**Hand-over after the visit: crop-spraying quadcopter**

The customer is a specialist maker of spraying equipment who sells through farm dealers. Their growers have small, steep or wet plots where a tractor does harm. They want an electric quadcopter drone that carries spray liquid and applies it from above. They plan 1,500 a year.

What it must do:
- Carry 15 kg of liquid, and hover full for 7 minutes while spraying.
- Run on the battery the dealers already stock and charge: 44.4 V, 14 Ah, 4 kg, 152 × 196 × 77 mm, with a carrying handle on one side.
- Spray at least 4 L/min through standard flat-fan tips with the 15 mm flange of ISO 8169.
- Have full thrust of at least 1.8 times its take-off weight, for gusts on slopes.
- Travel in a pickup: no more than 900 × 900 mm on the floor and 720 mm high when packed. One person makes it ready by hand, without tools.
- Weigh no more than 20 kg with its battery and no liquid. Two people lift it by whatever comes to hand, packed arms included.
- Take landings at three times its weight with a full tank.
- Refill through an opening at least 80 mm wide, with the battery in place. The battery changes without tools.
- Live outdoors in sun, dust and crop chemicals, and be hosed down every evening.

Dealers do the repairs. They must be able to change a propeller blade, or a whole arm with its motor, with hand tools.

The customer's dealers compete on price. Our works cost should stay near 3,000 euros without battery, charger and transmitter. Processes and suppliers are open.

## Design

## What 15 kg of liquid asks of the rotors

The machine may weigh 20 kg dry. I aim for 17.8 kg, so it takes off at 32.8 kg, or 322 N: 80 N per rotor in hover, and at least 145 N at full throttle.

The battery holds 44.4 V × 14 Ah = 622 Wh. With 30-inch propellers a full hover draws about 4.6 kW, and 0.12 h of that takes 552 Wh. Hover power rises as diameter falls: 24-inch propellers would need about 5.75 kW, or 690 Wh, more than the pack has. So the propellers are 30 inches.

| Rotor | Needed | Available |
|---|---|---|
| Hover, 3,350 rpm | 2.8 N m | 3.5 N m rated |
| Full throttle, 4,775 rpm, 167 N | 5.6 N m | 6 N m peak |
| Speed | 4,775 rpm | 120 rpm/V × 44.4 V = 5,330 rpm unloaded |

The motors drive directly, without reducers. Two turn each way, so the blades come in two hands.

## Packing 1.8 m of rotors into 900 mm

Open, the motors stand 706 mm from the middle and 998 mm from their neighbours. That leaves 230 mm between propeller discs.

| Fold | Result |
|---|---|
| Upward | Arm and lamp reach 528 + 372 + 67 = 967 mm; the limit is 720 |
| Downward | The spray bars hang 161 mm under the arms and would swing in under the tank's edge; tank, pump and hoses would have to give up that room |
| Sideways, all in one sense | Four arms form a square round the body, 785 mm wide and 642 mm high |

I take the sideways fold, 132.5° about vertical pins. The blades fold back along the arms.

## Locking an arm that carries 62 N m

Full thrust bends the hinge by 167 N × 0.372 m = 62 N m. A latch opposite the pin that only stops the arm swinging would leave this on a 30 mm knuckle: 2.1 kN at each end, with any play in it magnified twelve times at the rotor.

Instead, the open tube lies in a cast trough and a half shell on the arm closes it. Together they carry one 48 × 6 thread. A hand-turned collar slides 11 mm, screws on by about five turns and seats on an 8° cone, which squeezes both halves onto the tube. The trough alone has a section modulus of 1,480 mm³, so it sees 42 MPa; A380 yields at 160. Fatigue at the thread's root is still to be worked out.

Lifting by two folded arms puts about 87 N × 0.373 m = 32 N m through the knuckle, so it has a deep cored web.

## Tubes: price against grams

The arms are 40 × 1.5 mm tube. In 7075 an arm tube weighs 203 g; in carbon it would weigh about 116 g. Four would save 0.35 kg, which the 20 kg limit does not need, so the price aim decides for aluminium.

## Liquid low, battery on top of it

The tank hangs between two ladder-shaped legs, on four M5 bolts into blind inserts. The wall closes behind each insert, so no fastening can leak.

The battery lies on the tank, near the middle. Stood upright behind the tank, its centre would be 318 mm aft: 39 N × 0.318 m = 12 N m for the rear rotors to carry all flight. On top, it slides out past the tail after one strap and its plugs. It covers the tank's middle, so the filler sits on the nose.

In a 3 g landing each leg takes 241 N. At its 20° lean, 82 N acts across the tube. At the tank bolt's hole, 353 mm up, that gives 29 N m and about 130 MPa in 7075, which yields near 500. If one skid takes it all, that doubles to 260 MPa. A landing on a skid's end, 173 mm beyond the leg, is not worked out yet.

## Spray under each rotor

Each motor carries a bar with two nozzles. Eight 015 tips pass 4.4 L/min at 2.6 bar; the bought diaphragm pump gives 5 L/min. A spring-loaded valve in each bar stops dripping. The hose runs down inside the drop tube to a barb, so the liquid touches no aluminium.

## Blades that pull 2.8 kN

At full throttle each blade pulls 2.8 kN at its pivot. The eye has 135 mm² beside its brass liner, so it sees 21 MPa on average, but 58 MPa at the liner. That moist, warm nylon bears this flight after flight is not shown: fatigue and creep must be worked out before release. The pivot bolt is held on both sides, by the hub below and a strap above.

## How the pieces are made

Four arms a machine means 6,000 of most arm pieces a year, which pays for moulds and dies.

| Pieces | Material | Process and what it asks |
|---|---|---|
| Stubs, arm tubes, legs, skids | 7075-T6 | sawn, jig-drilled |
| Hinge halves, arm seats, leg sockets | A380 | die cast with draft; hinge and socket bores finished after |
| Motor clamps, rungs | 6063-T6 | sawn from a constant section, drilled; clamps also slotted and slit |
| Hubs; straps | 6061-T6 | milled; laser cut |
| Body plates and deck | 6061-T6, 3 and 2 mm | laser cut; press-nut holes drilled in a jig |
| Battery and radar plates | 5052-H32 | laser cut; battery plate also bent |
| Blades | PA6-GF30 over brass | moulded |
| Collars, leg fittings, spray hangers, wet bar pieces | PA6-GF30 | moulded; collar and tee threads cut after |
| Valve caps | acetal | moulded, tapped |
| Body shells; lamp caps | ASA for sun; clear PC | moulded |
| Tank | HDPE, 3 mm | rotomoulded in one piece |
| Filler collar, cap | HDPE, PP | moulded; cap thread cut after |
| Drop tubes | 6061-T6 | sawn, drilled |
| Arm seals, skid caps, tether | EPDM | moulded; tether cut from sheet |
| Valve poppets and springs | FKM, stainless steel | moulded, coiled |
| Distribution board | heavy-copper FR4 | etched, soldered, varnished |

Motors, controllers, pump, flowmeter, radar, camera, flight electronics, spray tips and their caps are bought.

## 104 A near a compass

A full hover draws 4,600 W / 44.4 V = 104 A. The battery's leads climb beside a rear leg to a distribution board, and a pair runs through each stub and across the open hinge to its controller. The battery's pair is twisted inside the body, and each arm's pair inside its stub. The compass sits in the nose, at the far end from the battery plugs. I estimate a stray field of about 3 µT in hover, against the earth's 50; this is still to be measured. Hoses follow the arms underneath.

## Building and mending it

The lower shell, leg sockets and lower plate come first, then the board, the stubs in their seats and the upper plate. Next come the ladders, and the tank slides in between them from the nose. The arms, still without propellers, are pinned on, their leads plugged in through hatches, and the canopy is closed.

To change an arm, a dealer removes eight canopy screws, pulls the plugs and hose, and undoes one hinge bolt. A blade comes off after the two bolts of its strap.

## Check against the brief

| Target | Verdict |
|---|---|
| 15 kg of liquid | To be tested: I estimate 15.2 L, and moulding scatter could use up the spare; if it does, the mould must grow |
| 7 min full hover | To be tested: 7.2 min takes 89% of the pack |
| Dealers' battery | Size met: 196 mm long, between lips 198 mm apart. Its plugs, and whether it gives 292 A in bursts, must be asked of the customer |
| 4 L/min, standard tips | To be tested: 4.4 L/min worked out |
| Thrust 1.8 × weight | To be tested: 4 × 167 / 322 = 2.1 worked out |
| 900 × 900 × 720 mm packed | Met: 785 × 785 × 642 |
| Readied by hand | Met: arms, collars and blades all turn without tools |
| 20 kg | To be tested: planned at 17.8 kg; the aluminium tubes and plates may bring it to 18.6 |
| Lifting by the arms | Not yet met: the folded arms need catches, and then a test; lifting by spray bars or blades must be worked out too |
| 3 g landing | To be tested: tubes have ample margin in a level landing; skid-end landings, nylon fittings and castings must be worked out first |
| 80 mm filler, battery in | Met: 89 mm inside the screen's rim |
| Battery change without tools | Met: one strap and three plugs, undone by hand |
| Sun, dust, chemicals, hosing | To be tested |
| Blade and arm changes | Met: hex keys undo all the screws named above |
| 3,000 euros | Not costed, which must be done before release; aluminium tubes, cast hinges and moulded nylon blades serve it |

Weak spot still open:
- Peak torque has only 7% in hand, and top speed falls as the battery empties. Thrust of 1.8 × weight takes 4,450 rpm, or 37 V before losses. Whether a nearly empty pack holds that under load must be worked out; if not, the motor's winding must change.

Weak spot I accept:
- The hinge halves are bonded on, so a bent tube takes its casting with it.

Weak spots that must change:
- Nothing senses a collar left open; the pilot must look. Each collar needs a sealed switch that keeps the motors off until it is screwed home. It must tell a seated collar from one that is a turn, or 6 mm, short. Still to be worked out are what it reads, since the collar's wall has only 2.2 mm beside the thread for a magnet, and how its lead enters the stub.
- Folded arms are held only by hinge friction. Each needs a catch, worked by hand, so that it can't swing out while two people lift by the arms. It belongs at the arm's tip, which lies 29 mm from the next arm's hinge; near the pin, a pull on the arm would reach it many times magnified. Still to be worked out are the pull it must bear, what it grips, since the clear lamp cap is no place for it, and how it keeps out of the opening arm's way.
- There is no main fuse and no stop button. The transmitter stops the motors, so nobody need reach between propellers for the plugs; but the battery's plus lead needs a fuse close to its plug. At full throttle the motors draw 4 × 72 A, and the pump and electronics 4 A: 292 A in all, so it will be a 300 A fuse, made for more than the 50.4 V of a full pack. Still to be worked out are whether it breaks the pack's short-circuit current before the leads overheat, and a place for its holder that leaves the battery free to slide out and keeps the two leads close together, for the compass.

The model that follows has none of these three changes yet, and we will not release the machine for production without them.

design.py (build123d, millimetres) builds the pieces and their assembly, and ends with product, the parts list, where each made piece names the folder of its shop programs. Its other words: bodies: what moves as one, the first standing still; joins: how the copies of a body hold; joints: a tree, each at 0 in the pose drawn; stops: copies that meet at the end of a range; springs: their two ends; cables: drawn only; order: each copy with the way it comes from, and how far; show: about six seconds of the product at work; slings: cloth or cord fast to two bodies; carries: the load of its use; yearly: how many are made in a year; spec: the ratings, loads, sizes and flows of such a product; drives: what moves each axis; tools: tool points with their payload; balances: it walks, flies, swims or balances. Part 1 of 4:

FILE: design.py
"""Folding four-rotor crop sprayer of the 15 L class, standing folded with its nose toward -y."""

import functools
import math

from build123d import *


# Arms. An arm's own x runs outward from the station of its hinge pin.
ARM_Z = 528
TUBE_D, TUBE_WALL = 40, 1.5
HINGE_R, HINGE_OFFSET, FOLD = 334, 32, 132.5
FOLD_PAST = 5.2  # so much further, and the lamp cap meets the next arm's hinge
MOTOR_X, LEAD_X, LEAD_HOLE = 372, 27, 16
STUB_START, STUB_END = 92, -14
ARM_START, ARM_END = 1, MOTOR_X + LEAD_X + 1
ARM_CHAMFER = 0.4  # inside and outside, on both ends of the arm tube
GLUE_GAP = 0.25

# Hinge and lock collar. Full thrust bends the locked hinge by 62 N m: 26 MPa at the trough's flared foot and 42 MPa beyond it, in castings that yield at 160.
SLEEVE_D, SLEEVE_START, SLEEVE_BOLTS, SLEEVE_BOSS = 45.6, -56, (-46, -29), 24.5
BLOCK_START, BLOCK_HALF, LUG_GAP, LUG_R, LUG_FACE = -17, 23.5, 32, 8.5, -23
SHELL_END, SHELL_D, SHELL_SPLIT = 57, 44.6, 0.3
TROUGH_D, TROUGH_LEAD, FLARE_D, FLARE_LENGTH = 40.2, 9, 46.8, 10
CONE_LENGTH, CONE_ANGLE = 6.5, 8  # on the ends of both half shells; the collar seats on it and closes them on the tube
THREAD_D, THREAD_PITCH, THREAD_START, THREAD_TURNS = 48, 6, 15, 6
PEGS, PEG_D, PEG_HOLE = (18, 34, 50), 2.8, 3.2
PIN_D, PIN_LENGTH, PIN_HEAD_Z = 6, 40, 19.5  # ISO 7379 shoulder screw
HINGE_NUT_Z = PIN_HEAD_Z - PIN_LENGTH - 0.6  # short of the shoulder, so that the nut draws the lugs onto the bushes and sets the friction
BUSH_D, BUSH_LENGTH, BARREL_D, BARREL_LENGTH, WEB_CORE = 8, 9, 14, 30.06, (7.2, -24)
THREAD_CREST, THREAD_PLAY, RELIEF_D, COLLAR_RELIEF = 1.6, 0.2, 48.7, 9
COLLAR_START, COLLAR_LENGTH, COLLAR_D, COLLAR_BORE_DEPTH, COLLAR_CONE = 58, 62, 54, 49.6, 33
COLLAR_TRAVEL = COLLAR_START + COLLAR_CONE + CONE_LENGTH - SHELL_END
COLLAR_RESERVE = 2  # the relief runs so far into the cone, and a swollen or worn collar still draws up on it
RING_CORD, RING_GROOVE, RING_GROOVE_D, RING_Z = 1.5, 2, 42.5, 53
PLUG_LENGTH = 7
ARM_LEADS = [(-7, 3, 4.5), (-7, -3, 4.5), (-6.5, 8.4, 3)]  # y, z and diameter of plus, minus and throttle in the tube
STUB_LEAD_START, STUB_TWIST = STUB_START + 4, -3  # left-hand turns of plus and minus round each other in the stub

# Motor pod, about the motor's axis; heights from the arm's axis
CLAMP_START, CLAMP_END, CLAMP_D, CLAMP_SLIT = -46, 45, 45, 1.5
CLAMP_EAR, CLAMP_FOOT, CLAMP_TOP, KEEL_END, KEEL_R = 9.75, -31.5, 23, 33, 4.5
CLAMP_SLOTS, CLAMP_SLOT_W, CLAMP_SLOT_FLOOR = (-20, 16), 5, 15
CLOCK_X, CLOCK_HOLE = (-8, 4), 3.1  # screws in both sides of the clamp enter the tube: they keep the pod on, and its thrust upright within 0.2 degrees
PINCH_X, PINCH_Z = (-34, 0, 26), -26.5
POD_W, POD_START, POD_END, POD_HEIGHT = 60, -80, 46, 18
MOTOR_HOLES = [(x, y) for x in (-19, 19) for y in (-26, 26)]
LAMP_SCREW_X, LAMP_RIB_R, LAMP_SEAT = 40, 14.6, 17
MOTOR_D, MOTOR_HEIGHT, MOTOR_SHAFT = 101, 47, 12
MAGNET_R, MAGNET_T, MAGNET_Z, FLUX_RING_T = 45, 2, (14, 34), 2.5
FLUX_RING_R = MAGNET_R + MAGNET_T + FLUX_RING_T
SHAFT_END, SHAFT_SCREW_D, SHAFT_SCREW_LENGTH, SHAFT_TAP, SHAFT_HEAD_D, SHAFT_HEAD_T = 4.9, 5, 10, 12, 16, 2.5
MOTOR_Z = CLAMP_TOP + POD_HEIGHT
HUB_Z = MOTOR_Z + MOTOR_HEIGHT

# Propeller, 30 x 11 inch: 82 N at 3,350 rpm and 2.8 N m in a loaded hover, 167 N at 4,775 rpm and 5.6 N m at full throttle
# A blade pulls 1.4 kN in hover and 2.8 kN at full throttle, which is 20 MPa across its eye and 58 at the liner. Moist and warm, it is free of flutter to 5,600 rpm.
BLADE_PIVOT, BLADE_ROOT_D, BLADE_SHANK_T, BLADE_BOSS_D, BLADE_ROOT_T, BLADE_TOE = 34, 26, 6, 18.6, 12, 2.5
BLADE_BUSH_D, BLADE_LINER_D, BLADE_WASHER_D, BLADE_WASHER_T = 8, 11, 18, 0.8
HUB_W, HUB_DISC_D, HUB_FLOOR, HUB_SEAT, HUB_PILOT = 26, 36, 5, 7.5, 10
HUB_POST_Y, HUB_POST_HALF, HUB_POST_R = (15.5, 20.5), 13, 1.5
HUB_CIRCLE = 23  # four M4 on the motor's bell
HUB_HOLES = [(i * HUB_CIRCLE / 2, j * HUB_CIRCLE / 2) for i, j in ((1, 0), (0, 1), (-1, 0), (0, -1))]
STRAP_T, STRAP_WAIST = 4, 18
STRAP_Z = HUB_SEAT + BLADE_ROOT_T + 3 * BLADE_WASHER_T
HUB_POST_TOP = STRAP_Z - 0.2
# Blade sections: span, leading edge (y, z), trailing edge (y, z), edge thicknesses, crown, camber. They are 11 per cent thick, with their mass well forward and their face hollow toward the trailing edge.
BLADE_NECK = [(14, BLADE_ROOT_D / 2, 0, -BLADE_ROOT_D / 2, 0, BLADE_SHANK_T, BLADE_SHANK_T, 0, 0), (48, 13.5, 0.4, -26, -6, 4.4, 2.8, 2, 0.6), (84, 14, 1.4, -42, -13, 1.8, 0.85, 4.6, 1.4)]
BLADE_WING = [BLADE_NECK[-1], (170, 12.5, 1.6, -34, -9, 1.6, 0.85, 4, 1.1), (260, 9.5, 2, -25, -4, 1.4, 0.85, 2.6, 0.7), (350, 5.5, 2.3, -16, -0.8, 1.1, 0.85, 1, 0.3)]
BLADE_RISE = [(0, 0, 0), (0.08, 0.68, 0.3), (0.26, 1, 0.75), (0.62, 0.52, 1), (1, 0, 0)]  # shares of chord, crown and camber

# Spray bar, about the crossing of its tubes. Eight 015 tips pass 4.4 L/min at the 2.6 bar that the valves and hoses leave.
# The hose runs down inside the drop tube, which stays dry: the liquid touches only plastics, fluororubber and stainless steel.
BAR_Z, BAR_ANGLE, NOZZLE_X = 367, -45, 106
DROP_D, DROP_WALL, DROP_START = 12, 1, 8
BAR_D, BAR_BORE, BAR_START, BAR_END = 12, 5.6, 10, NOZZLE_X - 15
BAR_SLEEVE_D, BAR_SOCKET, BAR_PLAY = 16, 14, 0.1
BAR_RING, BAR_STEP_D, BAR_STEP, BAR_SEAT_D, BAR_SEAT = (8.5, 1.5), 8.8, 3, 11.2, 4.3  # the O-ring is squeezed by a fifth, and the pressure keeps it against the step's shoulder
BAR_LEAD, BAR_LEAD_R, RING_LEAD_ANGLE = 1, 0.2, 18  # the O-ring is led onto the tube's end and into the socket's seat by cones to ISO 3601-2
BAR_SEAT_LEAD = (BAR_D + BAR_PLAY - BAR_SEAT_D) / 2 / math.tan(math.radians(RING_LEAD_ANGLE))
SPRING_PIN_D, SPRING_PIN_LENGTH, BAR_PIN = 2, 12, 9  # a pin across each socket keeps and clocks the tube
HANGER_D, HANGER_T, HANGER_FLOOR, HANGER_HOLES = 35, 7.5, 2.5, [(x, y) for x in (-11, 11) for y in (-5.25, 5.25)]
SPIGOT_END, BARB_END, TEE_PIN, HANGER_PIN = 24, 36, (4.3, 18), 14
DROP_LENGTH = ARM_Z + CLAMP_FOOT - HANGER_FLOOR - BAR_Z - DROP_START
HOSE_ENTRY, HOSE_HOLE, HOSE_SLANT = 70, 6.5, 25
VALVE_SEAT, VALVE_THREAD, FINE_PITCH, VALVE_FLOOR, VALVE_LIFT = -20, 20, 1.5, -29, 1.8
VALVE_CAP_TOP, VALVE_CAP_TAP, VALVE_NOSE, VALVE_RUN_OUT = -10.6, 8.3, 3.4, -10
VALVE_RING, VALVE_LAND, VALVE_GLAND = (15, 1.5), 14.3, 1.15  # the cap stops on its land, inside the O-ring, which is squeezed by 23 per cent and fills 75 of its groove
# Quarter-turn nose of the TeeJet pattern, for tips and strainers with the 15 mm flange of ISO 8169
NOZZLE_NOSE, NOZZLE_BORE, NOZZLE_SEAT, NOZZLE_CAP_TOP = 16.6, 10.8, -25, -12
NOZZLE_LUG_D, NOZZLE_LUG_R, NOZZLE_LUG_Z, NOZZLE_DETENT = 3.6, 10.6, -18.5, 0.4
TIP_FLANGE, TIP_FLANGE_T, TIP_D, TIP_FLATS, TIP_GASKET, TIP_GASKET_FREE = 15, 2.3, 12.3, 10, 2.5, 3
FAN_ALONG, FAN_ACROSS = 10, 100  # a fan's angle to its bar: with the arms open all eight lie across the flight, and pass each other by 10 degrees

# Body. The shells' own z starts at their rims.
PLAN = [(57, -171), (143, -85), (134, 0), (143, 85), (57, 171), (-57, 171), (-143, 85), (-134, 0), (-143, -85), (-57, -171)]
SEAM_Z, GASKET_T, SHELL_DEPTH, SHELL_LEAN, WALL = 554, 1, 67, 6, 2.4
FLOOR_Z = SEAM_Z - SHELL_DEPTH
CORNER_R = sum(PLAN[3]) / math.sqrt(2)
SEAL_HOLE, SEAL_BORE = 45, TUBE_D - 1
CAMERA_W, CAMERA_H, CAMERA_Z = 34, 25, 547
CAMERA_HOLES = [(-10, -146), (10, -146)]
CANOPY_SCREWS = [(i * x, j * y) for x, y in ((49, 150), (130, 82)) for i in (-1, 1) for j in (-1, 1)]
WELL_D, WELL_FLOOR, SEAL_WASHER_T = 6.4, 1.5, 0.8
CANOPY_EDGE_R = 2.5
CANOPY_INNER_R = 1.3  # half the wall, where the roof meets the sides
# Canopy sections: y, crown height, valley (x, z), ridge (x, z), foot of the flank (x, z), edge height
CANOPY_ROWS = [
    (-176, 17, 30, 13.5, 52, 14, 86, 11.5, 11),
    (-132, 31, 34, 26, 63, 29.5, 94, 15, 11),
    (-88, 43, 40, 37.5, 75, 42, 106, 19.5, 11),
    (-44, 50.5, 46, 45.5, 83, 49.5, 114, 24, 11.5),
    (0, 53.5, 49, 49, 86, 52, 117, 26, 12),
    (44, 52.5, 49, 47.5, 86, 49.5, 117, 25.5, 12),
    (88, 46.5, 48, 41.5, 83, 42.5, 114, 22.5, 11.5),
    (132, 35, 45, 30.5, 76, 31, 105, 17.5, 11),
    (176, 18, 40, 15, 64, 15, 94, 12, 11),
]
SHELL_BOSSES = [(x, y) for x in (-40, 40) for y in (-130, 130)]
TEE_X, TEE_LUG_X = 92, 12
PUMP_SOCKET, METER_SOCKET, RADAR_SOCKET, PANEL_THREAD, PANEL_PLUG_Z = (-108, -24), (-108, 24), (108, -24), 8, -18
PANEL_SOCKETS = [PUMP_SOCKET, METER_SOCKET, RADAR_SOCKET]
MAIN_GROMMET, MAIN_HOLE, BREATHER, DRAIN, BREATHER_HOLE = (106, 24), 25, (0, -100), (0, 100), 7
MAIN_LEADS = [(1.5, -3.8, 6.5), (1.5, 3.8, 6.5), (-5, 0, 3)]  # x, y and diameter of plus, minus and data in the grommet
MAIN_RISER_Z, MAIN_ARCH_Z, MAIN_BEND_R, MAIN_TWIST = 512, 544, 28, 1  # plus and minus arch from the grommet to the board, twisted by a full turn
LEAD_SQUEEZE = 0.9  # a seal's hole as a share of its lead

SEAT_HALF, SEAT_HALF_W, SEAT_SPLIT, SEAT_R, SEAT_LENGTH, SEAT_BOLT_X, SEAT_BOLT_Y = 24, 30.5, 0.6, 120, 52, 20, 25
LOWER_T, UPPER_T = 3, 2
LOWER_Z, UPPER_Z = ARM_Z - SEAT_HALF - LOWER_T, ARM_Z + SEAT_HALF
DECK_POSTS, DECK_LIFT = [(69, 0), (0, 69), (-69, 0), (0, -69)], 10
HATCH_W, HATCH_R = 56, 86  # a hand reaches each arm's plug through the upper plate, beside the deck
DECK_Z = UPPER_Z + UPPER_T + DECK_LIFT
BOARD_HALF, BOARD_CORNER, BOARD_T, BOARD_LIFT = 52, 54, 2, 8
BOARD_HOLES = [(45, 0), (0, 45), (-45, 0), (0, -45)]
BOARD_Z = LOWER_Z + LOWER_T + BOARD_LIFT
MAIN_PAD_Y, MAIN_PAD_PITCH, PUMP_JACK, MODULE_JACK = 27, 9, (-18, -12), (18, -12)
MAIN_PADS = [(0, MAIN_PAD_Y + side * MAIN_PAD_PITCH / 2) for side in (-1, 1)]
WIRE_HOLE, XT90_PITCH, XT90_R, XT30_PITCH = 4.6, 10.9, 41, 5
AERIAL_Y, AERIAL_D, AERIAL_H = -132, 52, 14  # the positioning unit, with the compass, lies in the nose, at the far end from the battery's plugs and leads
AERIAL_PAD_Y, AERIAL_PAD_W, AERIAL_PAD_L, AERIAL_PAD_T = AERIAL_Y + 5, 34, 28, 4  # its pad lifts it over the camera's screws

# Landing gear. A ladder's own z runs up the leg from the skid's axis, its x outward.
LEG_D, LEG_WALL, LEG_SPLAY, LEG_Y = 20, 1.5, 20, 65
SKID_X, SKID_Z, SKID_HALF = 287, 15, 238
LEG_TOP, LEG_BOLT = 510, 486
SOCKET_D, SOCKET_BORE, SOCKET_LENGTH, SOCKET_FLANGE, SOCKET_PAD = 25, 20.2, 43, 6, 13.5
RUNGS, RUNG_SCREW, RUNG_HALF, RUNG_W, RUNG_T, RUNG_WALL = (136, 353), 18.5, 52, 20, 10, 1.5
EAR_HALF, FITTING_D, FITTING_PAD, TEE_BOLTS, TEE_HOLE = 4.75, 25, 12.75, (0, 27), 3.1
TANK_FLANK, TANK_BOLT_HOLE, CLIP_Z = 14.25, 6.5, 469  # the M5 bolt's hole is wide, for the scatter of the tank's inserts

# Tank, 15 L. Its own z starts at its top.
TANK_Z, TANK_WALL, TANK_HALF_W, TANK_HALF_L, TANK_DEPTH, TANK_BELT = 372, 3, 158, 183, 164, -63
TANK_SLOPE, NOSE_SLOPE = 50, 34
TAIL_START, TAIL_END, TAIL_TOP_Y = 140, 280, 108  # the tail's middle, beyond its shoulders
TANK_VENT, TANK_VENT_HOLE = (-121, -25), 6
NOSE_Y, NOSE_R, NOSE_TOP = -248, 70.5, -19
NECK_D, NECK_OPENING, SPIGOT_TOP, NECK_TOP = 106, 92, 2, 18
NECK_ROOT, NECK_CREST, NECK_PITCH, NECK_FIRST = 113, 117, 5, 8  # one turn of a coarse trapezoidal thread; NECK_FIRST is its height on +x
NECK_LAND, NECK_FLANK, NECK_PLAY, CAP_RELIEF_D, CAP_RELIEF, CAP_RELIEF_TOP, CAP_LIFT = 1.8, 15, 0.3, 118, 6, 19.6, 9.5
CAP_CHAMFER = 2.2  # at 45 degrees to below the root, on both ends of the cap's thread, so that it runs out without a fin
SUMP_Y, SUMP_HALF, SUMP_FLOOR = (-212, -128), 50, -173
OUTLET_Y, OUTLET_D, OUTLET_PITCH, OUTLET_BORE, OUTLET_END, OUTLET_NUT_TOP = -172, 33.25, 2.309, 22, -186, 11  # G1
BAY_FLOOR = -18
# The wall closes over a blind pocket at each insert, so no fastening pierces it. Full and with its battery the tank weighs 210 N: 0.3 MPa in each of the four pockets that carry it.
INSERT_D, INSERT_DEPTH, INSERT_FLANGE, HANGING_D, HANGING_DEPTH, INSERT_GRIP = 7, 9, 1.5, 14, 12, 0.08
TANK_SLOT_W, TANK_SLOT, TRAY_SLOT = 5, 6.5, 7.5  # the inserts' distances scatter by 1.5 in 80 and 2.6 in 220; the slots take up 2.5 and 3.5
TRAY_HOLES = [(x, y) for x in (-83, 83) for y in (-66, 74)]
RADAR_HOLES, RADAR_Z, RADAR_SIZE = [(x, z) for x in (-37, 37) for z in (-159, -137)], -130, 64
RADAR_SCREWS = [(-20, -150), (20, -150)]
PUMP_DOWN, PUMP_HOLES, METER_HOLES = 62, [(x, y) for x in (-12, 44) for y in (-31, 31)], [(-24, -88), (-24, -112)]
PUMP_PORT, PUMP_AXIS, DAMPER_T = (-43, 26), 32, 4
BATTERY_W, BATTERY_Y, BATTERY_H, TRAY_T = 152, (-94, 102), 77, 1.5
TRAY_Z = TANK_Z + BAY_FLOOR + INSERT_FLANGE
BELT_Y, BELT_W, BELT_T = 4, 25, 1.2
CAP_D, CAP_RIM, CAP_UNDER, CAP_T, CAP_LUG, CAP_SEAL_T = 123, 5, 20.6, 2.4, 28, 4
TETHER_T, TETHER_W, TETHER_Z, TETHER_R = 1.5, 15, 29.5, 9
TETHER_LOOP_R, TETHER_LOOP_Z, TETHER_STUD_Z = 4.2, -9.5, -1.5  # the slack lies in a loop behind the strap
CELL_PLUGS, CELL_PLUG_D, DATA_PLUG_X, CELL_PLUG_Z = (-9, 9), 13, -28, 50

CLEAR = {3: 3.4, 4: 4.5, 5: 5.5}
CUT = Mode.SUBTRACT
EX, EY, EZ = Vector(1, 0, 0), Vector(0, 1, 0), Vector(0, 0, 1)
ON_BASE = (Align.CENTER, Align.CENTER, Align.MIN)


def sin(angle):
    return math.sin(math.radians(angle))


def cos(angle):
    return math.cos(math.radians(angle))


def tan(angle):
    return math.tan(math.radians(angle))


def turned_xy(x, y, angle):
    return x * cos(angle) - y * sin(angle), x * sin(angle) + y * cos(angle)


CORNERS = [-45 + 90 * k for k in range(4)]
SEAT_BOLTS = [turned_xy(SEAT_R + i * SEAT_BOLT_X, j * SEAT_BOLT_Y, a) for a in CORNERS for i in (-1, 1) for j in (-1, 1)]
CROSS_BOLTS = [turned_xy(SEAT_R + SEAT_BOLT_X, 0, a) for a in CORNERS]
SOCKET_X = SKID_X - (LOWER_Z - SKID_Z) * tan(LEG_SPLAY)
SOCKET_BOLTS = [(x, y) for x, y in SEAT_BOLTS if abs(x) > abs(y)]
SOCKET_SCREWS = [(x, math.copysign(2 * LEG_Y, y) - y) for x, y in SOCKET_BOLTS]
SOCKET_HOLES = [(x - SOCKET_X, y - LEG_Y) for x, y in SOCKET_BOLTS + SOCKET_SCREWS if x > 0 and y > 0]
CLINCH_BOLTS = [p for p in SEAT_BOLTS + CROSS_BOLTS if p not in SOCKET_BOLTS]
STUB_LENGTH = HINGE_R + STUB_END - STUB_START
STUB_HOLES = [r - STUB_START for r in (SEAT_R + SEAT_BOLT_X, *(HINGE_R + x for x in SLEEVE_BOLTS))]
TEE_BOSSES = [(side * TEE_X + TEE_LUG_X, 0) for side in (-1, 1)]
LADDERS = [Rot(0, 0, a) * Pos(SKID_X, 0, SKID_Z) * Rot(0, -LEG_SPLAY, 0) for a in (0, 180)]
SLOPE = Plane((PUMP_DOWN * cos(TANK_SLOPE) - TANK_HALF_W, 0, TANK_BELT - PUMP_DOWN * sin(TANK_SLOPE)),
              x_dir=(cos(TANK_SLOPE), 0, -sin(TANK_SLOPE)), z_dir=(-sin(TANK_SLOPE), 0, -cos(TANK_SLOPE))).location
SOCKET_OPENING_X = SOCKET_X + (LOWER_Z - FLOOR_Z - WALL / 2) * tan(LEG_SPLAY)
SUMP_FACE = Plane.XZ.offset(-SUMP_Y[0]).location
# Seats of the inserts in the tank, each with z pointing out of the wall
FLANK_SEATS = [Pos(0, 0, -TANK_Z) * ladder * Pos(-TANK_FLANK, j * LEG_Y, RUNGS[1]) * Rot(0, 90, 0) for ladder in LADDERS for j in (-1, 1)]
TRAY_SEATS = [Pos(x, y, BAY_FLOOR) for x, y in TRAY_HOLES]
RADAR_SEATS = [SUMP_FACE * Pos(x, z) for x, z in RADAR_HOLES]
PUMP_SEATS = [SLOPE * Pos(x, y) for x, y in PUMP_HOLES]
METER_SEATS = [SLOPE * Pos(x, y) for x, y in METER_HOLES]
TANK_SEATS = TRAY_SEATS + RADAR_SEATS + PUMP_SEATS + METER_SEATS


# Features that many pieces use


def pin(start, way, d, length, draft=0.0, mode=Mode.ADD):
    """A round boss or hole from start along way, which narrows by the draft."""
    with Locations(Plane(start, z_dir=way)):
        if draft:
            Cone(d / 2, d / 2 - length * tan(draft), length, align=ON_BASE, mode=mode)
        else:
            Cylinder(d / 2, length, align=ON_BASE, mode=mode)


def block(xs, ys, zs, mode=Mode.ADD):
    """A box between two values on each axis."""
    with Locations((min(xs), min(ys), min(zs))):
        Box(abs(xs[1] - xs[0]), abs(ys[1] - ys[0]), abs(zs[1] - zs[0]), align=Align.MIN, mode=mode)


def outline(plane, points, radius=0.0):
    """A polygon on a plane, its corners rounded."""
    clockwise = sum(a[0] * b[1] - a[1] * b[0] for a, b in zip(points, points[1:] + points[:1])) < 0
    with BuildSketch(plane) as sketch:
        Polygon(*(points[::-1] if clockwise else points), align=None)
        if radius:
            fillet(sketch.vertices(), radius)
    return sketch.sketch


def rectangle(xs, ys):
    return [(xs[0], ys[0]), (xs[1], ys[0]), (xs[1], ys[1]), (xs[0], ys[1])]


def both_sides(points):
    """The half of an outline with x > 0, and its mirror image."""
    return points + [(-x, y) for x, y in points[::-1]]


def spin(points, mode=Mode.ADD):
    """Revolves (radius, z) points about z."""
    revolve(outline(Plane.XZ, points), Axis.Z, mode=mode)


def ribs(points, half_width, angles, root, draft=1):
    """Radial ribs of a (radius, z) outline, which are thickest at z = root."""
    reach = max((z - root for _, z in points), key=abs)
    thin = half_width - abs(reach) * tan(draft)
    with BuildPart(mode=Mode.PRIVATE) as rib:
        extrude(outline(Plane.XZ, points), half_width, both=True)
        extrude(outline(Plane.YZ, both_sides([(half_width, root), (thin, root + reach)])), max(points)[0], dir=EX, mode=Mode.INTERSECT)
    add([rib.part.rotate(Axis.Z, angle) for angle in angles])


def plan(inset):
    """The body's outline, moved inward."""
    corners = []
    for a, b, c in zip(PLAN[-1:] + PLAN[:-1], PLAN, PLAN[1:] + PLAN[:1]):
        first, second = (EZ.cross(Vector(q) - Vector(p)).normalized() for p, q in ((a, b), (b, c)))
        corner = Vector(b) + (first + second) * (inset / (1 + first.dot(second)))
        corners.append((corner.X, corner.Y))
    return corners


def tube(d, wall, length):
    with BuildPart() as part:
        with BuildSketch():
            Circle(d / 2)
            Circle(d / 2 - wall, mode=CUT)
        extrude(amount=length)
    return part.part


# Body


@functools.cache
def tub(inset):
    """The lower shell as a solid, less inset all round."""
    with BuildPart() as part:
        top, depth = plan(inset / cos(SHELL_LEAN)), SHELL_DEPTH - inset
        extrude(outline(Plane.XY.rotated((180, 0, 0)), top), depth, taper=SHELL_LEAN)
        fillet([e for e in part.edges() if e.bounding_box().size.Z > 1], 6 - inset)
        fillet(part.edges().group_by(Axis.Z)[0], 3.4 - inset)
    return part.part


def wall_plane(angle, distance):
    """The outside of the shell's wall that faces this way: x along it, y up the wall from the rim."""
    return Plane(Rot(0, 0, angle) * Pos(distance, 0, 0) * Rot(0, SHELL_LEAN, 0) * Plane.YZ.location)


def camera_window(grow):
    half, high, corner = CAMERA_W / 2 + grow, CAMERA_H / 2 + grow, 4.8 + 0.6 * grow
    return both_sides([(half - corner, -high), (half - 1, corner - high), (half, high - corner), (half - corner, high)])


@functools.cache
def camera_notch(rim_z):
    with BuildPart() as part:
        extrude(outline(Plane.XZ.offset(160).shift_origin((0, -160, CAMERA_Z - rim_z)), camera_window(0.4)), 16)
    return part.part


def socket_opening():
    return RectangleRounded(29, 29.4, 9)


def make_lower_shell():
    floor, boss_top = WALL - SHELL_DEPTH, LOWER_Z - SEAM_Z
    with BuildPart() as part:
        add(tub(0))
        add(tub(WALL), mode=CUT)
        # Eight vent grooves under the camera, five under each arm
        for x in range(-42, 43, 12):
            extrude(outline(wall_plane(-90, -PLAN[0][1]), rectangle((x - 2.2, x + 2.2), (-75, -40))), 1.2, both=True, mode=CUT)
        for angle in CORNERS:
            for x in range(-20, 21, 10):
                extrude(outline(wall_plane(angle, CORNER_R), rectangle((x - 2, x + 2), (-75, -55))), 1.2, both=True, mode=CUT)
            pin((*turned_xy(CORNER_R + 5, 0, angle), ARM_Z - SEAM_Z), turned_xy(-1, 0, angle), SEAL_HOLE, 20, mode=CUT)
        add(camera_notch(SEAM_Z), mode=CUT)
        # Bosses for the lower plate and for the hose tees
        for x, y in SHELL_BOSSES:
            pin((x, y, floor), EZ, 6.4, boss_top - floor, 1)
            pin((x, y, boss_top), -EZ, 2.3, 9, mode=CUT)
        for x, y in TEE_BOSSES:
            pin((x, y, floor), EZ, 6.4, 7.5, 1)
            pin((x, y, -SHELL_DEPTH), EZ, 2.3, 8, mode=CUT)
        # Openings for the leg sockets, the cable sockets, the battery's leads, the breather and the drain
        with BuildSketch(Plane.XY.offset(-SHELL_DEPTH)):
            with GridLocations(2 * SOCKET_OPENING_X, 2 * LEG_Y, 2, 2):
                socket_opening()
            with Locations(*PANEL_SOCKETS):
                Circle(PANEL_THREAD / 2 + 0.1)
            with Locations(MAIN_GROMMET):
                Circle(MAIN_HOLE / 2)
            with Locations(BREATHER, DRAIN):
                Circle(BREATHER_HOLE / 2)
        extrude(amount=WALL + 0.5, mode=CUT)
    return part.part


def canopy_section(y, crown, valley_x, valley, ridge_x, ridge, foot_x, foot, edge, drop):
    rise = ridge - foot
    half = [(valley_x / 2, crown - (crown - valley) * 0.45), (valley_x, valley), (ridge_x - 15, ridge - (ridge - valley) * 0.4), (ridge_x, ridge),
            (ridge_x + 12, ridge - rise * 0.33), (foot_x, foot), ((foot_x + 150) / 2, edge + (foot - edge) * 0.3), (150, edge)]
    points = [Vector(x, y, z - drop) for x, z in [(-x, z) for x, z in half[::-1]] + [(0, crown)] + half]
    corners = [points[-1], Vector(150, y, -10), Vector(-150, y, -10), points[0]]
    return Wire([Edge.make_spline(points, parameters=list(range(len(points)))), *(Edge.make_line(a, b) for a, b in zip(corners, corners[1:]))])


@functools.cache
def dome(inset, edge_radius=0.0):
    """The canopy as a solid, less inset at its top and sides."""
    with BuildPart() as part:
        extrude(outline(Plane.XY, plan(inset)), 60, taper=2)
        fillet([e for e in part.edges() if e.bounding_box().size.Z > 1], 6 - inset)
        add(Solid.make_loft([canopy_section(*row, inset * 1.1) for row in CANOPY_ROWS]), mode=Mode.INTERSECT)
        if edge_radius:
            fillet(part.faces().sort_by(Axis.Z)[-1].edges(), edge_radius)
    return part.part


def make_canopy():
    with BuildPart() as bosses:
        for x, y in CANOPY_SCREWS:
            pin((x, y, -GASKET_T), EZ, WELL_D + 3.2, 36, -0.75)
        add(dome(WALL / 2), mode=Mode.INTERSECT)
        for x, y in CANOPY_SCREWS:
            pin((x, y, 0), -EZ, WELL_D + 3.2, GASKET_T)
    with BuildPart() as part:
        add(dome(0, CANOPY_EDGE_R))
        add(dome(WALL, CANOPY_INNER_R), mode=CUT)
        add(bosses.part)
        for x, y in CANOPY_SCREWS:
            pin((x, y, WELL_FLOOR), EZ, WELL_D, 36, -0.75, CUT)
            pin((x, y, WELL_FLOOR), -EZ, CLEAR[3], 3, mode=CUT)
        add(camera_notch(SEAM_Z + GASKET_T), mode=CUT)
    return part.part


def make_canopy_gasket():
    with BuildPart() as part:
        extrude(outline(Plane.XY, plan(0.1), 6), GASKET_T)
        extrude(outline(Plane.XY, plan(3.1), 3), GASKET_T, mode=CUT)
        add(camera_notch(SEAM_Z), mode=CUT)
    return part.part


def make_camera_gasket():
    """Foam tape round the camera's nose, at its free thickness, which the shells squeeze by a third; z from the lens."""
    with BuildPart() as part:
        extrude(outline(Plane.XZ.offset(167), camera_window(0.9)), 4)
        extrude(outline(Plane.XZ.offset(167), camera_window(-0.6)), 4, mode=CUT)
    return part.part


def make_arm_seal():
    """A grommet whose flanges lean with the wall; its bore is the stub's, along z."""
    wall = Plane.XY.rotated((0, SHELL_LEAN, 0))
    with BuildPart() as part:
        pin((0, 0, -10), EZ, SEAL_HOLE, 20)
        for d, low, high in ((52, 0, 3), (48, -WALL - 1.6, -WALL)):
            with BuildPart() as flange:
                Cylinder(d / 2, 20)
                split(bisect_by=wall.offset(low), keep=Keep.TOP)
                split(bisect_by=wall.offset(high), keep=Keep.BOTTOM)
        split(bisect_by=wall.offset(-WALL - 1.6), keep=Keep.TOP)
        split(bisect_by=wall.offset(3), keep=Keep.BOTTOM)
        Cylinder(SEAL_BORE / 2, 30, mode=CUT)
    return part.part


def make_lower_plate():
    with BuildPart() as part:
        with BuildSketch():
            add(outline(Plane.XY, plan(10), 6))
            with Locations(*SOCKET_BOLTS, *SOCKET_SCREWS):
                Circle(CLEAR[4] / 2, mode=CUT)
            with Locations(*CLINCH_BOLTS):
                Circle(5.4 / 2, mode=CUT)
            with Locations(*SHELL_BOSSES, *BOARD_HOLES):
                Circle(CLEAR[3] / 2, mode=CUT)
            with Locations(*PANEL_SOCKETS):
                Circle(8, mode=CUT)
            with Locations(MAIN_GROMMET):
                Circle(MAIN_HOLE / 2, mode=CUT)
            with Locations((0, -106), (0, 106)):
                RectangleRounded(54, 84, 14, mode=CUT)
            with Locations((-75, 0), (75, 0)):
                RectangleRounded(30, 48, 10, mode=CUT)
            Circle(32, mode=CUT)
        extrude(amount=LOWER_T)
        for x, y in SOCKET_SCREWS:
            pin((x, y, LOWER_T), -EZ, 9, 2.3, 45, CUT)
    return part.part


def make_upper_plate():
    with BuildPart() as part:
        with BuildSketch():
            add(outline(Plane.XY, plan(5), 6))
            with Locations((0, PLAN[0][1])):
                RectangleRounded(CAMERA_W + 4, 28, 3, mode=CUT)
            with Locations(*SEAT_BOLTS, *CROSS_BOLTS):
                Circle(CLEAR[4] / 2, mode=CUT)
            with Locations(*CANOPY_SCREWS):
                Circle(4.2 / 2, mode=CUT)
            with Locations(*DECK_POSTS, *CAMERA_HOLES):
                Circle(CLEAR[3] / 2, mode=CUT)
            Circle(56, mode=CUT)
            for angle in CORNERS[:2]:
                RectangleRounded(2 * HATCH_R, HATCH_W, 10, rotation=angle, mode=CUT)
        extrude(amount=UPPER_T)
    return part.part


def make_deck():
    with BuildPart() as part:
        with BuildSketch():
            RectangleRounded(112, 112, 6, rotation=45)
            with Locations(*DECK_POSTS):
                Circle(CLEAR[3] / 2, mode=CUT)
        extrude(amount=UPPER_T)
    return part.part


def make_arm_seat():
    """One of the two halves that clamp a stub between the plates; a fifth bolt passes through the stub and clocks it."""
    foot, r = SEAT_SPLIT / 2, TUBE_D / 2
    with BuildPart() as part:
        pin((-SEAT_LENGTH / 2, 0, 0), EX, TUBE_D + 5, SEAT_LENGTH)
        extrude(outline(Plane.XY.offset(foot), rectangle((-SEAT_LENGTH / 2 + 0.1, SEAT_LENGTH / 2 - 0.1), (-30, 30))), SEAT_HALF, taper=1.5, mode=Mode.INTERSECT)
        block((-SEAT_BOLT_X, SEAT_BOLT_X), (-SEAT_HALF_W, SEAT_HALF_W), (foot, foot + 2))
        for x in (-SEAT_BOLT_X, SEAT_BOLT_X):
            extrude(outline(Plane.XY.offset(foot), rectangle((x - 2, x + 2), (-SEAT_BOLT_Y, SEAT_BOLT_Y))), SEAT_HALF - foot, taper=1.5)
            for y in (-SEAT_BOLT_Y, SEAT_BOLT_Y):
                pin((x, y, foot), EZ, 10.4, SEAT_HALF - foot, 1.5)
        pin((SEAT_BOLT_X, 0, r - 1), EZ, 9.6, SEAT_HALF - r + 1, 1.5)
        pin((-SEAT_LENGTH, 0, 0), EX, 2 * r, 2 * SEAT_LENGTH, mode=CUT)
        pin((SEAT_BOLT_X, 0, r - 1), EZ, 4.2, SEAT_HALF - r + 1, -2, CUT)
        for x in (-SEAT_BOLT_X, SEAT_BOLT_X):
            for y in (-SEAT_BOLT_Y, SEAT_BOLT_Y):
                pin((x, y, SEAT_HALF / 2), EZ, CLEAR[4], SEAT_HALF / 2, -2, CUT)
                pin((x, y, SEAT_HALF / 2), -EZ, CLEAR[4], SEAT_HALF / 2, -2, CUT)
    return part.part


def board_outline():
    corner = BOARD_CORNER * math.sqrt(2) - BOARD_HALF
    return both_sides([(corner, -BOARD_HALF), (BOARD_HALF, -corner), (BOARD_HALF, corner), (corner, BOARD_HALF)])


def make_distribution_board():
    with BuildPart() as part:
        with BuildSketch():
            add(outline(Plane.XY, board_outline()))
            with Locations(*BOARD_HOLES):
                Circle(1.6, mode=CUT)
            with Locations(*MAIN_PADS):
                Circle(WIRE_HOLE / 2, mode=CUT)
            with Locations(*[turned_xy(XT90_R, side * XT90_PITCH / 2, angle) for angle in CORNERS for side in (-1, 1)]):
                Circle(3.8 / 2, mode=CUT)
            with Locations(*[(x + side * XT30_PITCH / 2, y) for x, y in (PUMP_JACK, MODULE_JACK) for side in (-1, 1)]):
                Circle(1.8 / 2, mode=CUT)
        extrude(amount=BOARD_T)
    return part.part


# Arms


def make_stub():
    with BuildPart() as part:
        add(tube(TUBE_D, TUBE_WALL, STUB_LENGTH))
        for z in STUB_HOLES:
            pin((-TUBE_D, 0, z), EX, 4.2, 2 * TUBE_D, mode=CUT)
    return part.part


def make_arm_tube():
    """Along z; its -x side looks up. The notch in its end lets the pod slide on and off with its leads."""
    with BuildPart() as part:
        add(tube(TUBE_D, TUBE_WALL, ARM_END - ARM_START))
        chamfer(part.edges().filter_by(GeomType.CIRCLE), ARM_CHAMFER)
        for x in PEGS:
            pin((0, -TUBE_D, x - ARM_START), EY, PEG_HOLE, 2 * TUBE_D, mode=CUT)
        for x in CLOCK_X:
            pin((0, -TUBE_D, MOTOR_X + x - ARM_START), EY, CLOCK_HOLE, 2 * TUBE_D, mode=CUT)
        pin((0, 0, MOTOR_X + LEAD_X - ARM_START), -EX, LEAD_HOLE, TUBE_D, mode=CUT)
    return part.part


@functools.cache
def thread_ridges(first, count, side):
    """The half turns of the collar's right-handed trapezoidal thread that lie on one side of the split."""
    root, crest = SHELL_D / 2 - 0.4, THREAD_D / 2
    with BuildPart() as turn:
        path = Edge.make_helix(THREAD_PITCH, THREAD_PITCH / 2, root, center=(first, 0, 0), normal=EX)
        start = path.position_at(0)
        section = Plane((first, 0, 0), x_dir=Vector(0, start.Y, start.Z), z_dir=Vector(0, start.Y, start.Z).cross(EX))
        sweep(outline(section, [(root, -2), (crest, -THREAD_CREST / 2), (crest, THREAD_CREST / 2), (root, 2)]), path, is_frenet=True)
    middle = path.position_at(0.5)
    ridge = turn.part.rotate(Axis.X, 90 - 90 * side - math.degrees(math.atan2(middle.Z, middle.Y)))
    return [ridge.moved(Pos(k * THREAD_PITCH, 0, 0)) for k in range(count)]


def half_shell(start, first, count, side):
    """A threaded half shell round the arm tube, which ends in the collar's cone."""
    with BuildPart() as part:
        pin((start, 0, 0), EX, SHELL_D, SHELL_END - CONE_LENGTH - start)
        pin((SHELL_END - CONE_LENGTH, 0, 0), EX, SHELL_D, CONE_LENGTH, CONE_ANGLE)
        if side > 0:
            with Locations(Plane.YZ.offset(start)):
                Cone(FLARE_D / 2, SHELL_D / 2, FLARE_LENGTH - start, align=ON_BASE)
        add(thread_ridges(first, count, side))
        split(bisect_by=Plane((0, side * SHELL_SPLIT / 2, 0), z_dir=side * EY))
    return part.part


LUG_POCKETS = [
    [(-14.5, 4), (-2.7, 4), (-2.7, 20.5), (-14.5, 20.5)],
    [(-14.5, -19), (-9.5, -19), (-9.5, -9), (-14.5, -9)],
    [(-7.5, -19), (-2.7, -19), (-2.7, -9), (-7.5, -9)],
    [(-14.2, -21), (-2.7, -21), (-2.7, -25.5), (-6.2, -28.6), (-7.3, -32.4)],
]


@functools.cache
def lug_pockets(side):
    """The pockets between the ribs of one lug, down to the sleeve or to the lug's floor."""
    face = Plane((0, 0, side * BLOCK_HALF), x_dir=EX, z_dir=-side * EZ)
    with BuildPart() as part:
        for points, depth in zip(LUG_POCKETS, (14, 4, 4, 4)):
            extrude(outline(face, [(x, -side * y) for x, y in points], 1.2), depth, taper=2)
        pin((SLEEVE_START, 0, 0), EX, SLEEVE_D - 1, -SLEEVE_START, mode=CUT)
    return part.part


@functools.cache
def sleeve_core():
    """The cast hole through the sleeve, which is bored out for the stub."""
    with BuildPart() as part:
        pin((SLEEVE_START, 0, 0), EX, TUBE_D - 0.2, 1 - SLEEVE_START, 1.3)
    return part.part


def make_hinge_root(machined=True):
    """The fixed half: a sleeve on the stub, a block with two lugs, and the trough in which the open arm lies. Not machined, it is the raw casting."""
    lean, gap = BLOCK_HALF * tan(1), LUG_GAP / 2
    with BuildPart() as part:
        pin((SLEEVE_START, 0, 0), EX, SLEEVE_D, -SLEEVE_START - 1)
        with BuildSketch(Plane.XY.offset(-BLOCK_HALF)):
            Polygon((0, 0), (-lean, BLOCK_HALF), (BLOCK_START + lean, BLOCK_HALF), (BLOCK_START, 0), (BLOCK_START + lean, -21),
                    (-LUG_R * cos(35), -HINGE_OFFSET - LUG_R * sin(35)), (-lean, -HINGE_OFFSET), (-lean, -BLOCK_HALF), align=None)
            with Locations((0, -HINGE_OFFSET)):
                Circle(LUG_R)
        extrude(amount=2 * BLOCK_HALF, dir=EZ)
        # The gap for the knuckle opens toward the folding side
        with BuildPart(mode=CUT):
            extrude(outline(Plane.YZ.offset(BLOCK_START - 1), [(0, 1.5 - gap), (0, gap - 1.5), (-45, gap - 0.2), (-45, 0.2 - gap)]), 30)
            pin((BLOCK_START - 1, 0, 0), EX, SLEEVE_D, 1 - BLOCK_START, mode=CUT)
        add(half_shell(-1, THREAD_START, THREAD_TURNS, 1))
        for side in (1, -1):
            add(lug_pockets(side), mode=CUT)
            for x in SLEEVE_BOLTS:
                pin((x, 0, side * (TUBE_D / 2)), side * EZ, 10, SLEEVE_BOSS - TUBE_D / 2, 3)
        pin((TROUGH_LEAD, 0, 0), EX, TROUGH_D, SHELL_END, mode=CUT)
        pin((TROUGH_LEAD, 0, 0), -EX, TROUGH_D, TROUGH_LEAD, 0.55, CUT)
        add(sleeve_core(), mode=CUT)
        # Head recess and nut trap
        pin((0, -HINGE_OFFSET, PIN_HEAD_Z), EZ, 10.6, 5, -4, CUT)
        with BuildSketch(Plane.XY.offset(HINGE_NUT_Z)):
            with Locations((0, -HINGE_OFFSET)):
                RegularPolygon(4.1, 6, major_radius=False)
        extrude(amount=-4, taper=-3, mode=CUT)
        if machined:
            block((BLOCK_START - 1, LUG_R + 1), (LUG_FACE, -45), (-gap, gap), CUT)
            pin((STUB_END, 0, 0), -EX, TUBE_D + GLUE_GAP, STUB_END - SLEEVE_START, mode=CUT)
            pin((0, -HINGE_OFFSET, -BLOCK_HALF), EZ, PIN_D, 2 * BLOCK_HALF, mode=CUT)
            for x in SLEEVE_BOLTS:
                pin((x, 0, -SLEEVE_BOSS), EZ, 4, 2 * SLEEVE_BOSS, mode=CUT)
    return part.part


def make_hinge_knuckle():
    """The moving half: a threaded shell pegged and bonded to the arm, and the barrel that turns on the pin, on a cored web that bears the machine's weight when it is lifted by its folded arms."""
    half = BARREL_LENGTH / 2
    with BuildPart() as part:
        with BuildPart():
            pin((0, -HINGE_OFFSET, 0), EZ, BARREL_D, half, 1.2)
            extrude(outline(Plane.XY, [(1.4, -12), (1.4, -30), (4.6, -36), (15, -23.5), (15, -12)], 1), half, taper=1.2)
            block((-BARREL_D / 2, 0), (-HINGE_OFFSET - 1.3, 1.3 - HINGE_OFFSET), (0, 2.8))  # a land for the gate
            mirror(about=Plane.XY)
        with BuildPart():
            add(half_shell(ARM_START, THREAD_START + THREAD_PITCH / 2, THREAD_TURNS - 1, -1))
            ends = [(ARM_START, 0), (ARM_START + 0.45, -THREAD_D / 2 - 1), (SHELL_END - 0.45, -THREAD_D / 2 - 1), (SHELL_END, 0)]
            extrude(outline(Plane.XZ, ends + [(x, -z) for x, z in ends[2:0:-1]]), THREAD_D, both=True, mode=Mode.INTERSECT)
        pin((0, 0, 0), EX, TUBE_D + GLUE_GAP, SHELL_END, mode=CUT)
        for x in PEGS:
            pin((x, -TUBE_D / 2 - 1, 0), EY, PEG_D + 0.2, TUBE_WALL + 1, 3)
        pin((0, -HINGE_OFFSET, -half), EZ, BUSH_D, BARREL_LENGTH, mode=CUT)
        for side in (1, -1):
            pin((*WEB_CORE, side * half), -side * EZ, 5, half - 2.5, 3, CUT)
    return part.part


GROOVE_R, GROOVE_FLOOR = THREAD_D / 2 + THREAD_PLAY, THREAD_CREST + THREAD_PLAY
GROOVE_Z = (THREAD_START - COLLAR_START) % THREAD_PITCH  # where the collar's groove crosses its +x side


def make_lock_collar(thread=True):
    """Along z from its mouth; without thread it is the moulding."""
    r, neck, bore, grip = COLLAR_D / 2, TUBE_D / 2 + 0.2, SHELL_D / 2 + THREAD_PLAY, 47
    cone = [(SHELL_D / 2 - z * tan(CONE_ANGLE), COLLAR_CONE + z) for z in (CONE_LENGTH + 1.5, 0)]
    with BuildPart() as part:
        spin([(bore + 1, 0), (r, 0), (r - 0.5, grip), (r - 1.2, grip + 5), (neck + 2.4, COLLAR_LENGTH), (neck + 0.15, COLLAR_LENGTH),
              (neck, COLLAR_BORE_DEPTH), (cone[0][0] - 0.1, COLLAR_BORE_DEPTH), *cone, (bore, COLLAR_CONE), (bore + 0.35, 0.6)])
        with BuildPart(mode=CUT):
            for angle in range(0, 360, 12):
                pin((*turned_xy(r + 0.8, 0, angle), 4), (*turned_xy(-0.012, 0, angle), 1), 2.8, grip + 4)
        if thread:
            pin((0, 0, COLLAR_CONE + COLLAR_RESERVE), -EZ, RELIEF_D, COLLAR_RELIEF + COLLAR_RESERVE, mode=CUT)
            pin((0, 0, RING_Z - RING_GROOVE / 2), EZ, RING_GROOVE_D, RING_GROOVE, mode=CUT)
            inner, mouth = bore - 0.3, GROOVE_FLOOR / 2 + (GROOVE_R - bore + 0.3) * tan(30)
            with BuildPart(mode=Mode.PRIVATE) as groove:
                section = outline(Plane.XZ, [(inner, -mouth), (GROOVE_R, -GROOVE_FLOOR / 2), (GROOVE_R, GROOVE_FLOOR / 2), (inner, mouth)])
                sweep(section, Edge.make_helix(THREAD_PITCH, THREAD_PITCH, inner), is_frenet=True)
            for z in range(GROOVE_Z - 2 * THREAD_PITCH, COLLAR_CONE - COLLAR_RELIEF + 1, THREAD_PITCH):
                add(groove.part.moved(Pos(0, 0, z)), mode=CUT)
    return part.part

# Motor pods


def motor_clamp_section():
    """The extruded section, across the arm: a ring with a keel under it, which is slit into two ears, and a table on top."""
    with BuildSketch() as sketch:
        Circle(CLAMP_D / 2)
        Polygon(*rectangle((-POD_W / 2, POD_W / 2), (CLAMP_TOP - 3, CLAMP_TOP)), align=None)
        Polygon(*rectangle((-CLAMP_EAR, CLAMP_EAR), (CLAMP_FOOT, -18)), align=None)
        Polygon(*rectangle((-13, 13), (16, CLAMP_TOP)), align=None)
        Circle(TUBE_D / 2, mode=CUT)
    return sketch.sketch


def make_motor_clamp():
    with BuildPart() as part:
        extrude(Plane.YZ.offset(CLAMP_START) * motor_clamp_section(), CLAMP_END - CLAMP_START, dir=EX)
        block((CLAMP_START, CLAMP_END), (-CLAMP_SLIT / 2, CLAMP_SLIT / 2), (CLAMP_FOOT, -18), CUT)
        extrude(outline(Plane.XZ, rectangle((KEEL_END, CLAMP_END + 10), (CLAMP_FOOT - 10, -CLAMP_D / 2)), KEEL_R), CLAMP_EAR, both=True, mode=CUT)
        for side in (1, -1):
            with BuildSketch(Plane.XZ.offset(side * CLAMP_SLOT_FLOOR)):
                with Locations(*[(x, 0) for x in CLAMP_SLOTS]):
                    SlotCenterToCenter(33, CLAMP_SLOT_W, rotation=90)
            extrude(amount=side * 10, mode=CUT)
            pin((LAMP_SCREW_X, 0, 0), side * EY, 2.4, CLAMP_D / 2 + 1, mode=CUT)
            for x in CLOCK_X:
                pin((x, 0, 0), side * EY, 3, CLAMP_D / 2 + 1, mode=CUT)
        for x in PINCH_X:
            pin((x, 0, PINCH_Z), EY, CLEAR[3], CLAMP_EAR, mode=CUT)
            pin((x, 0, PINCH_Z), -EY, 3, CLAMP_EAR, mode=CUT)
        for x, y in HANGER_HOLES:
            pin((x, y, CLAMP_FOOT), EZ, 3, 7, mode=CUT)
            pin((x, y, CLAMP_FOOT), EZ, 2.5, 8, mode=CUT)
        for x, y in MOTOR_HOLES:
            pin((x, y, CLAMP_TOP), -EZ, CLEAR[4], 3, mode=CUT)
        pin((LEAD_X, 0, 0), EZ, LEAD_HOLE, CLAMP_TOP, mode=CUT)
    return part.part


def make_lamp_cap():
    """Along z from the end of the clamp."""
    r = TUBE_D / 2 - 0.18
    with BuildPart() as part:
        spin([(r - 0.4, -10), (r - 0.1, -9.4), (r, 0), (22, 0), (21.9, 2.2), (20, 2.6), (19.6, 12), (14.5, 18.5), (9, 19), (8, 22), (4, 22), (3.4, 21.4), (0, 21.4),
              (0, 19.6), (6.4, 19.6), (7.4, LAMP_SEAT), (13, LAMP_SEAT), (17, 11.4), (17.1, 2), (17.5, 2), (17.65, -10)])
        ribs([(19, 2), (21.7, 2), (21.3, 12), (15.5, 18), (14.3, 18), (19, 11.5)], 1.25, range(0, 360, 45), 2)
        # The hollow tab below carries on the line of the clamp's keel
        extrude(outline(Plane.XY, rectangle((19.2, -CLAMP_FOOT), (-CLAMP_EAR, CLAMP_EAR)), 1.5), 8, taper=2)
        extrude(outline(Plane.XY, rectangle((22.5, -CLAMP_FOOT - 2), (2 - CLAMP_EAR, CLAMP_EAR - 2)), 0.8), 6, taper=2, mode=CUT)
        # Two ribs inside take the screws
        ribs([(LAMP_RIB_R + 0.3, -10), (18, -10), (18, 12), (LAMP_RIB_R - 0.1, 15.8)], 2.6, (90, 270), 15.8, draft=0.6)
        for side in (1, -1):
            pin((0, 0, LAMP_SCREW_X - CLAMP_END), side * EY, 1.8, r + 1, mode=CUT)
    return part.part


def hub_outline():
    with BuildSketch() as sketch:
        SlotCenterToCenter(2 * BLADE_PIVOT, HUB_W, rotation=90)
        Circle(HUB_DISC_D / 2)
        fillet([v for v in sketch.vertices() if abs(v.Y) < HUB_POST_Y[0] and abs(v.Y) > 1], 8)
    return sketch.sketch


def make_propeller_hub():
    """The two posts stop the blades when they lie folded."""
    with BuildPart() as part:
        extrude(hub_outline(), HUB_SEAT)
        block((-HUB_DISC_D, HUB_DISC_D), (-HUB_POST_Y[0], HUB_POST_Y[0]), (HUB_FLOOR, HUB_SEAT), CUT)
        for side in (1, -1):
            post = rectangle((-HUB_POST_HALF, HUB_POST_HALF), [side * y for y in HUB_POST_Y])
            extrude(outline(Plane.XY.offset(HUB_SEAT), post, HUB_POST_R), HUB_POST_TOP - HUB_SEAT)
            pin((0, side * BLADE_PIVOT, 0), EZ, 5, HUB_SEAT, mode=CUT)
        for x, y in HUB_HOLES:
            pin((x, y, 0), EZ, CLEAR[4], HUB_FLOOR, mode=CUT)
        pin((0, 0, 0), EZ, HUB_PILOT, HUB_FLOOR, mode=CUT)
    return part.part


def make_hub_strap():
    with BuildPart() as part:
        with BuildSketch() as sketch:
            Rectangle(STRAP_WAIST, 2 * BLADE_PIVOT)
            with Locations((0, -BLADE_PIVOT), (0, BLADE_PIVOT)):
                Circle(HUB_W / 2)
            fillet([v for v in sketch.vertices() if abs(v.X) < STRAP_WAIST / 2 + 0.1 and abs(v.Y) < BLADE_PIVOT], 8)
            # A key reaches the two hub screws under the strap through these holes
            with Locations(*HUB_HOLES[1::2]):
                Circle(CLEAR[4] / 2, mode=CUT)
        extrude(amount=STRAP_T)
        for y in (-BLADE_PIVOT, BLADE_PIVOT):
            pin((0, y, 0), EZ, CLEAR[5], STRAP_T, mode=CUT)
            pin((0, y, STRAP_T), -EZ, 11.2, 2.9, 45, CUT)
    return part.part


def blade_section(hand, x, lead_y, lead_z, trail_y, trail_z, lead_t, trail_t, crown, camber):
    """A hollow-faced aerofoil with blunt edges."""
    lead, trail = Vector(x, hand * lead_y, lead_z), Vector(x, hand * trail_y, trail_z)
    back, face = ([lead + (trail - lead) * f + EZ * (side * (lead_t + (trail_t - lead_t) * f) / 2 + high * rise + camber * arch) for f, rise, arch in BLADE_RISE]
                  for side, high in ((1, crown), (-1, 0)))
    steps = [f for f, _, _ in BLADE_RISE]
    return Wire([Edge.make_spline(back, parameters=steps), Edge.make_line(back[-1], face[-1]), Edge.make_spline(face[::-1], parameters=[1 - f for f in steps[::-1]]), Edge.make_line(face[0], back[0])])


def blade(hand):
    """Along x from its pivot; hand 1 turns anticlockwise seen from above."""
    with BuildPart() as part:
        with BuildSketch():
            Circle(BLADE_ROOT_D / 2)
            Polygon(*rectangle((0, BLADE_NECK[0][0]), (-BLADE_ROOT_D / 2, BLADE_ROOT_D / 2)), align=None)
        extrude(amount=BLADE_SHANK_T / 2, both=True)
        for way in (EZ, -EZ):
            pin((0, 0, 0), way, BLADE_BOSS_D, BLADE_ROOT_T / 2, 1)
        Cylinder(BLADE_LINER_D / 2, BLADE_ROOT_T, mode=CUT)
        for rows in (BLADE_NECK, BLADE_WING):
            add(Solid.make_loft([blade_section(hand, *row) for row in rows]))
    return part.part


def make_blade_ccw():
    return blade(1)


def make_blade_cw():
    """Neighbouring rotors turn opposite ways, so the side rotors' blades are mirrored, and slope the other way"""
    return blade(-1)


# Spray bars


def make_spray_hanger(drilled=True):
    """A cup screwed under the motor clamp, with a socket round the drop tube and a plug that is bonded and pinned in it; z points down."""
    r, floor, socket, plug = HANGER_D / 2, HANGER_FLOOR, (DROP_D + GLUE_GAP) / 2, (DROP_D - GLUE_GAP) / 2 - DROP_WALL
    with BuildPart() as part:
        spin([(2.5, 0), (r, 0), (r - 0.15, HANGER_T), (r - 2, HANGER_T), (r - 2.15, floor), (socket + 2.6, floor), (socket + 2.5, HANGER_T), (socket + 0.05, HANGER_T), (socket, floor),
              (plug, floor), (plug - 0.16, floor + 17.5), (plug - 0.6, floor + 18), (0, floor + 18), (0, floor + 16), (2.2, floor + 16)])
        for x, y in HANGER_HOLES:
            pin((x, y, 0), EZ, 3.7, floor, mode=CUT)  # wide, since the clamp's ears move as it closes
        if drilled:
            pin((0, -socket, HANGER_PIN), EY, SPRING_PIN_D, 2 * socket, mode=CUT)
    return part.part


HOSE_WAY = Vector(sin(HOSE_SLANT), 0, -cos(HOSE_SLANT))
DROP_PINS = [(*turned_xy(0, 0, 0), DROP_LENGTH + HANGER_FLOOR - HANGER_PIN, 0), (*turned_xy(TEE_PIN[0], 0, BAR_ANGLE), TEE_PIN[1] - DROP_START, BAR_ANGLE)]  # x, y, z and angle in the drop tube


def make_drop_tube():
    """The hose enters by a slanting hole on the side toward the body."""
    with BuildPart() as part:
        add(tube(DROP_D, DROP_WALL, DROP_LENGTH))
        pin(Vector(-DROP_D / 2, 0, HOSE_ENTRY - DROP_START) - HOSE_WAY * 12, HOSE_WAY, HOSE_HOLE, 24, mode=CUT)
        for *centre, angle in DROP_PINS:
            across = Vector(turned_xy(0, 1, angle))
            pin(Vector(centre) - across * DROP_D, across, SPRING_PIN_D, 2 * DROP_D, mode=CUT)
    return part.part


def make_bar_tube():
    """Along z, with a lead-in and a step for an O-ring at each end, and a notch for each pin."""
    half, step, pilot = (BAR_END - BAR_START) / 2, BAR_STEP_D / 2, (BAR_SEAT_D - BAR_PLAY) / 2
    with BuildPart() as part:
        spin([(BAR_BORE / 2, 0), (step - BAR_LEAD * tan(RING_LEAD_ANGLE), 0), (step, BAR_LEAD), (step, BAR_STEP), (pilot, BAR_STEP), (pilot, BAR_SEAT),
              (BAR_D / 2, BAR_SEAT + BAR_SEAT_LEAD + 0.2), (BAR_D / 2, half), (BAR_BORE / 2 - half * tan(0.55), half)])
        fillet([e for e in part.edges().filter_by(GeomType.CIRCLE) if e.arc_center.Z < BAR_STEP / 2 and e.radius > step - BAR_LEAD], BAR_LEAD_R)
        pin((BAR_D / 2, -BAR_D, BAR_PIN), EY, SPRING_PIN_D, 2 * BAR_D, mode=CUT)
        mirror(about=Plane.XY.offset(half))
    return part.part


def bar_socket(x, side):
    """The socket for a bar tube, from its floor at x outward: the O-ring's seat, a lead-in, the guide, and the boss and hole for the pin."""
    for way in (EY, -EY):
        pin((x + side * BAR_PIN, 0, -BAR_D / 2), way, 5, SPRING_PIN_LENGTH / 2 + 0.2, 2)
    pin((x, 0, 0), side * EX, BAR_SEAT_D, BAR_SEAT, mode=CUT)
    guide = BAR_SEAT + BAR_SEAT_LEAD
    pin((x + side * guide, 0, 0), -side * EX, BAR_D + BAR_PLAY, BAR_SEAT_LEAD + 0.2, RING_LEAD_ANGLE, CUT)
    pin((x + side * guide, 0, 0), side * EX, BAR_D + BAR_PLAY, BAR_SOCKET - guide, -0.5, CUT)
    pin((x + side * BAR_PIN, -BAR_SLEEVE_D, -BAR_D / 2), EY, SPRING_PIN_D, 2 * BAR_SLEEVE_D, mode=CUT)
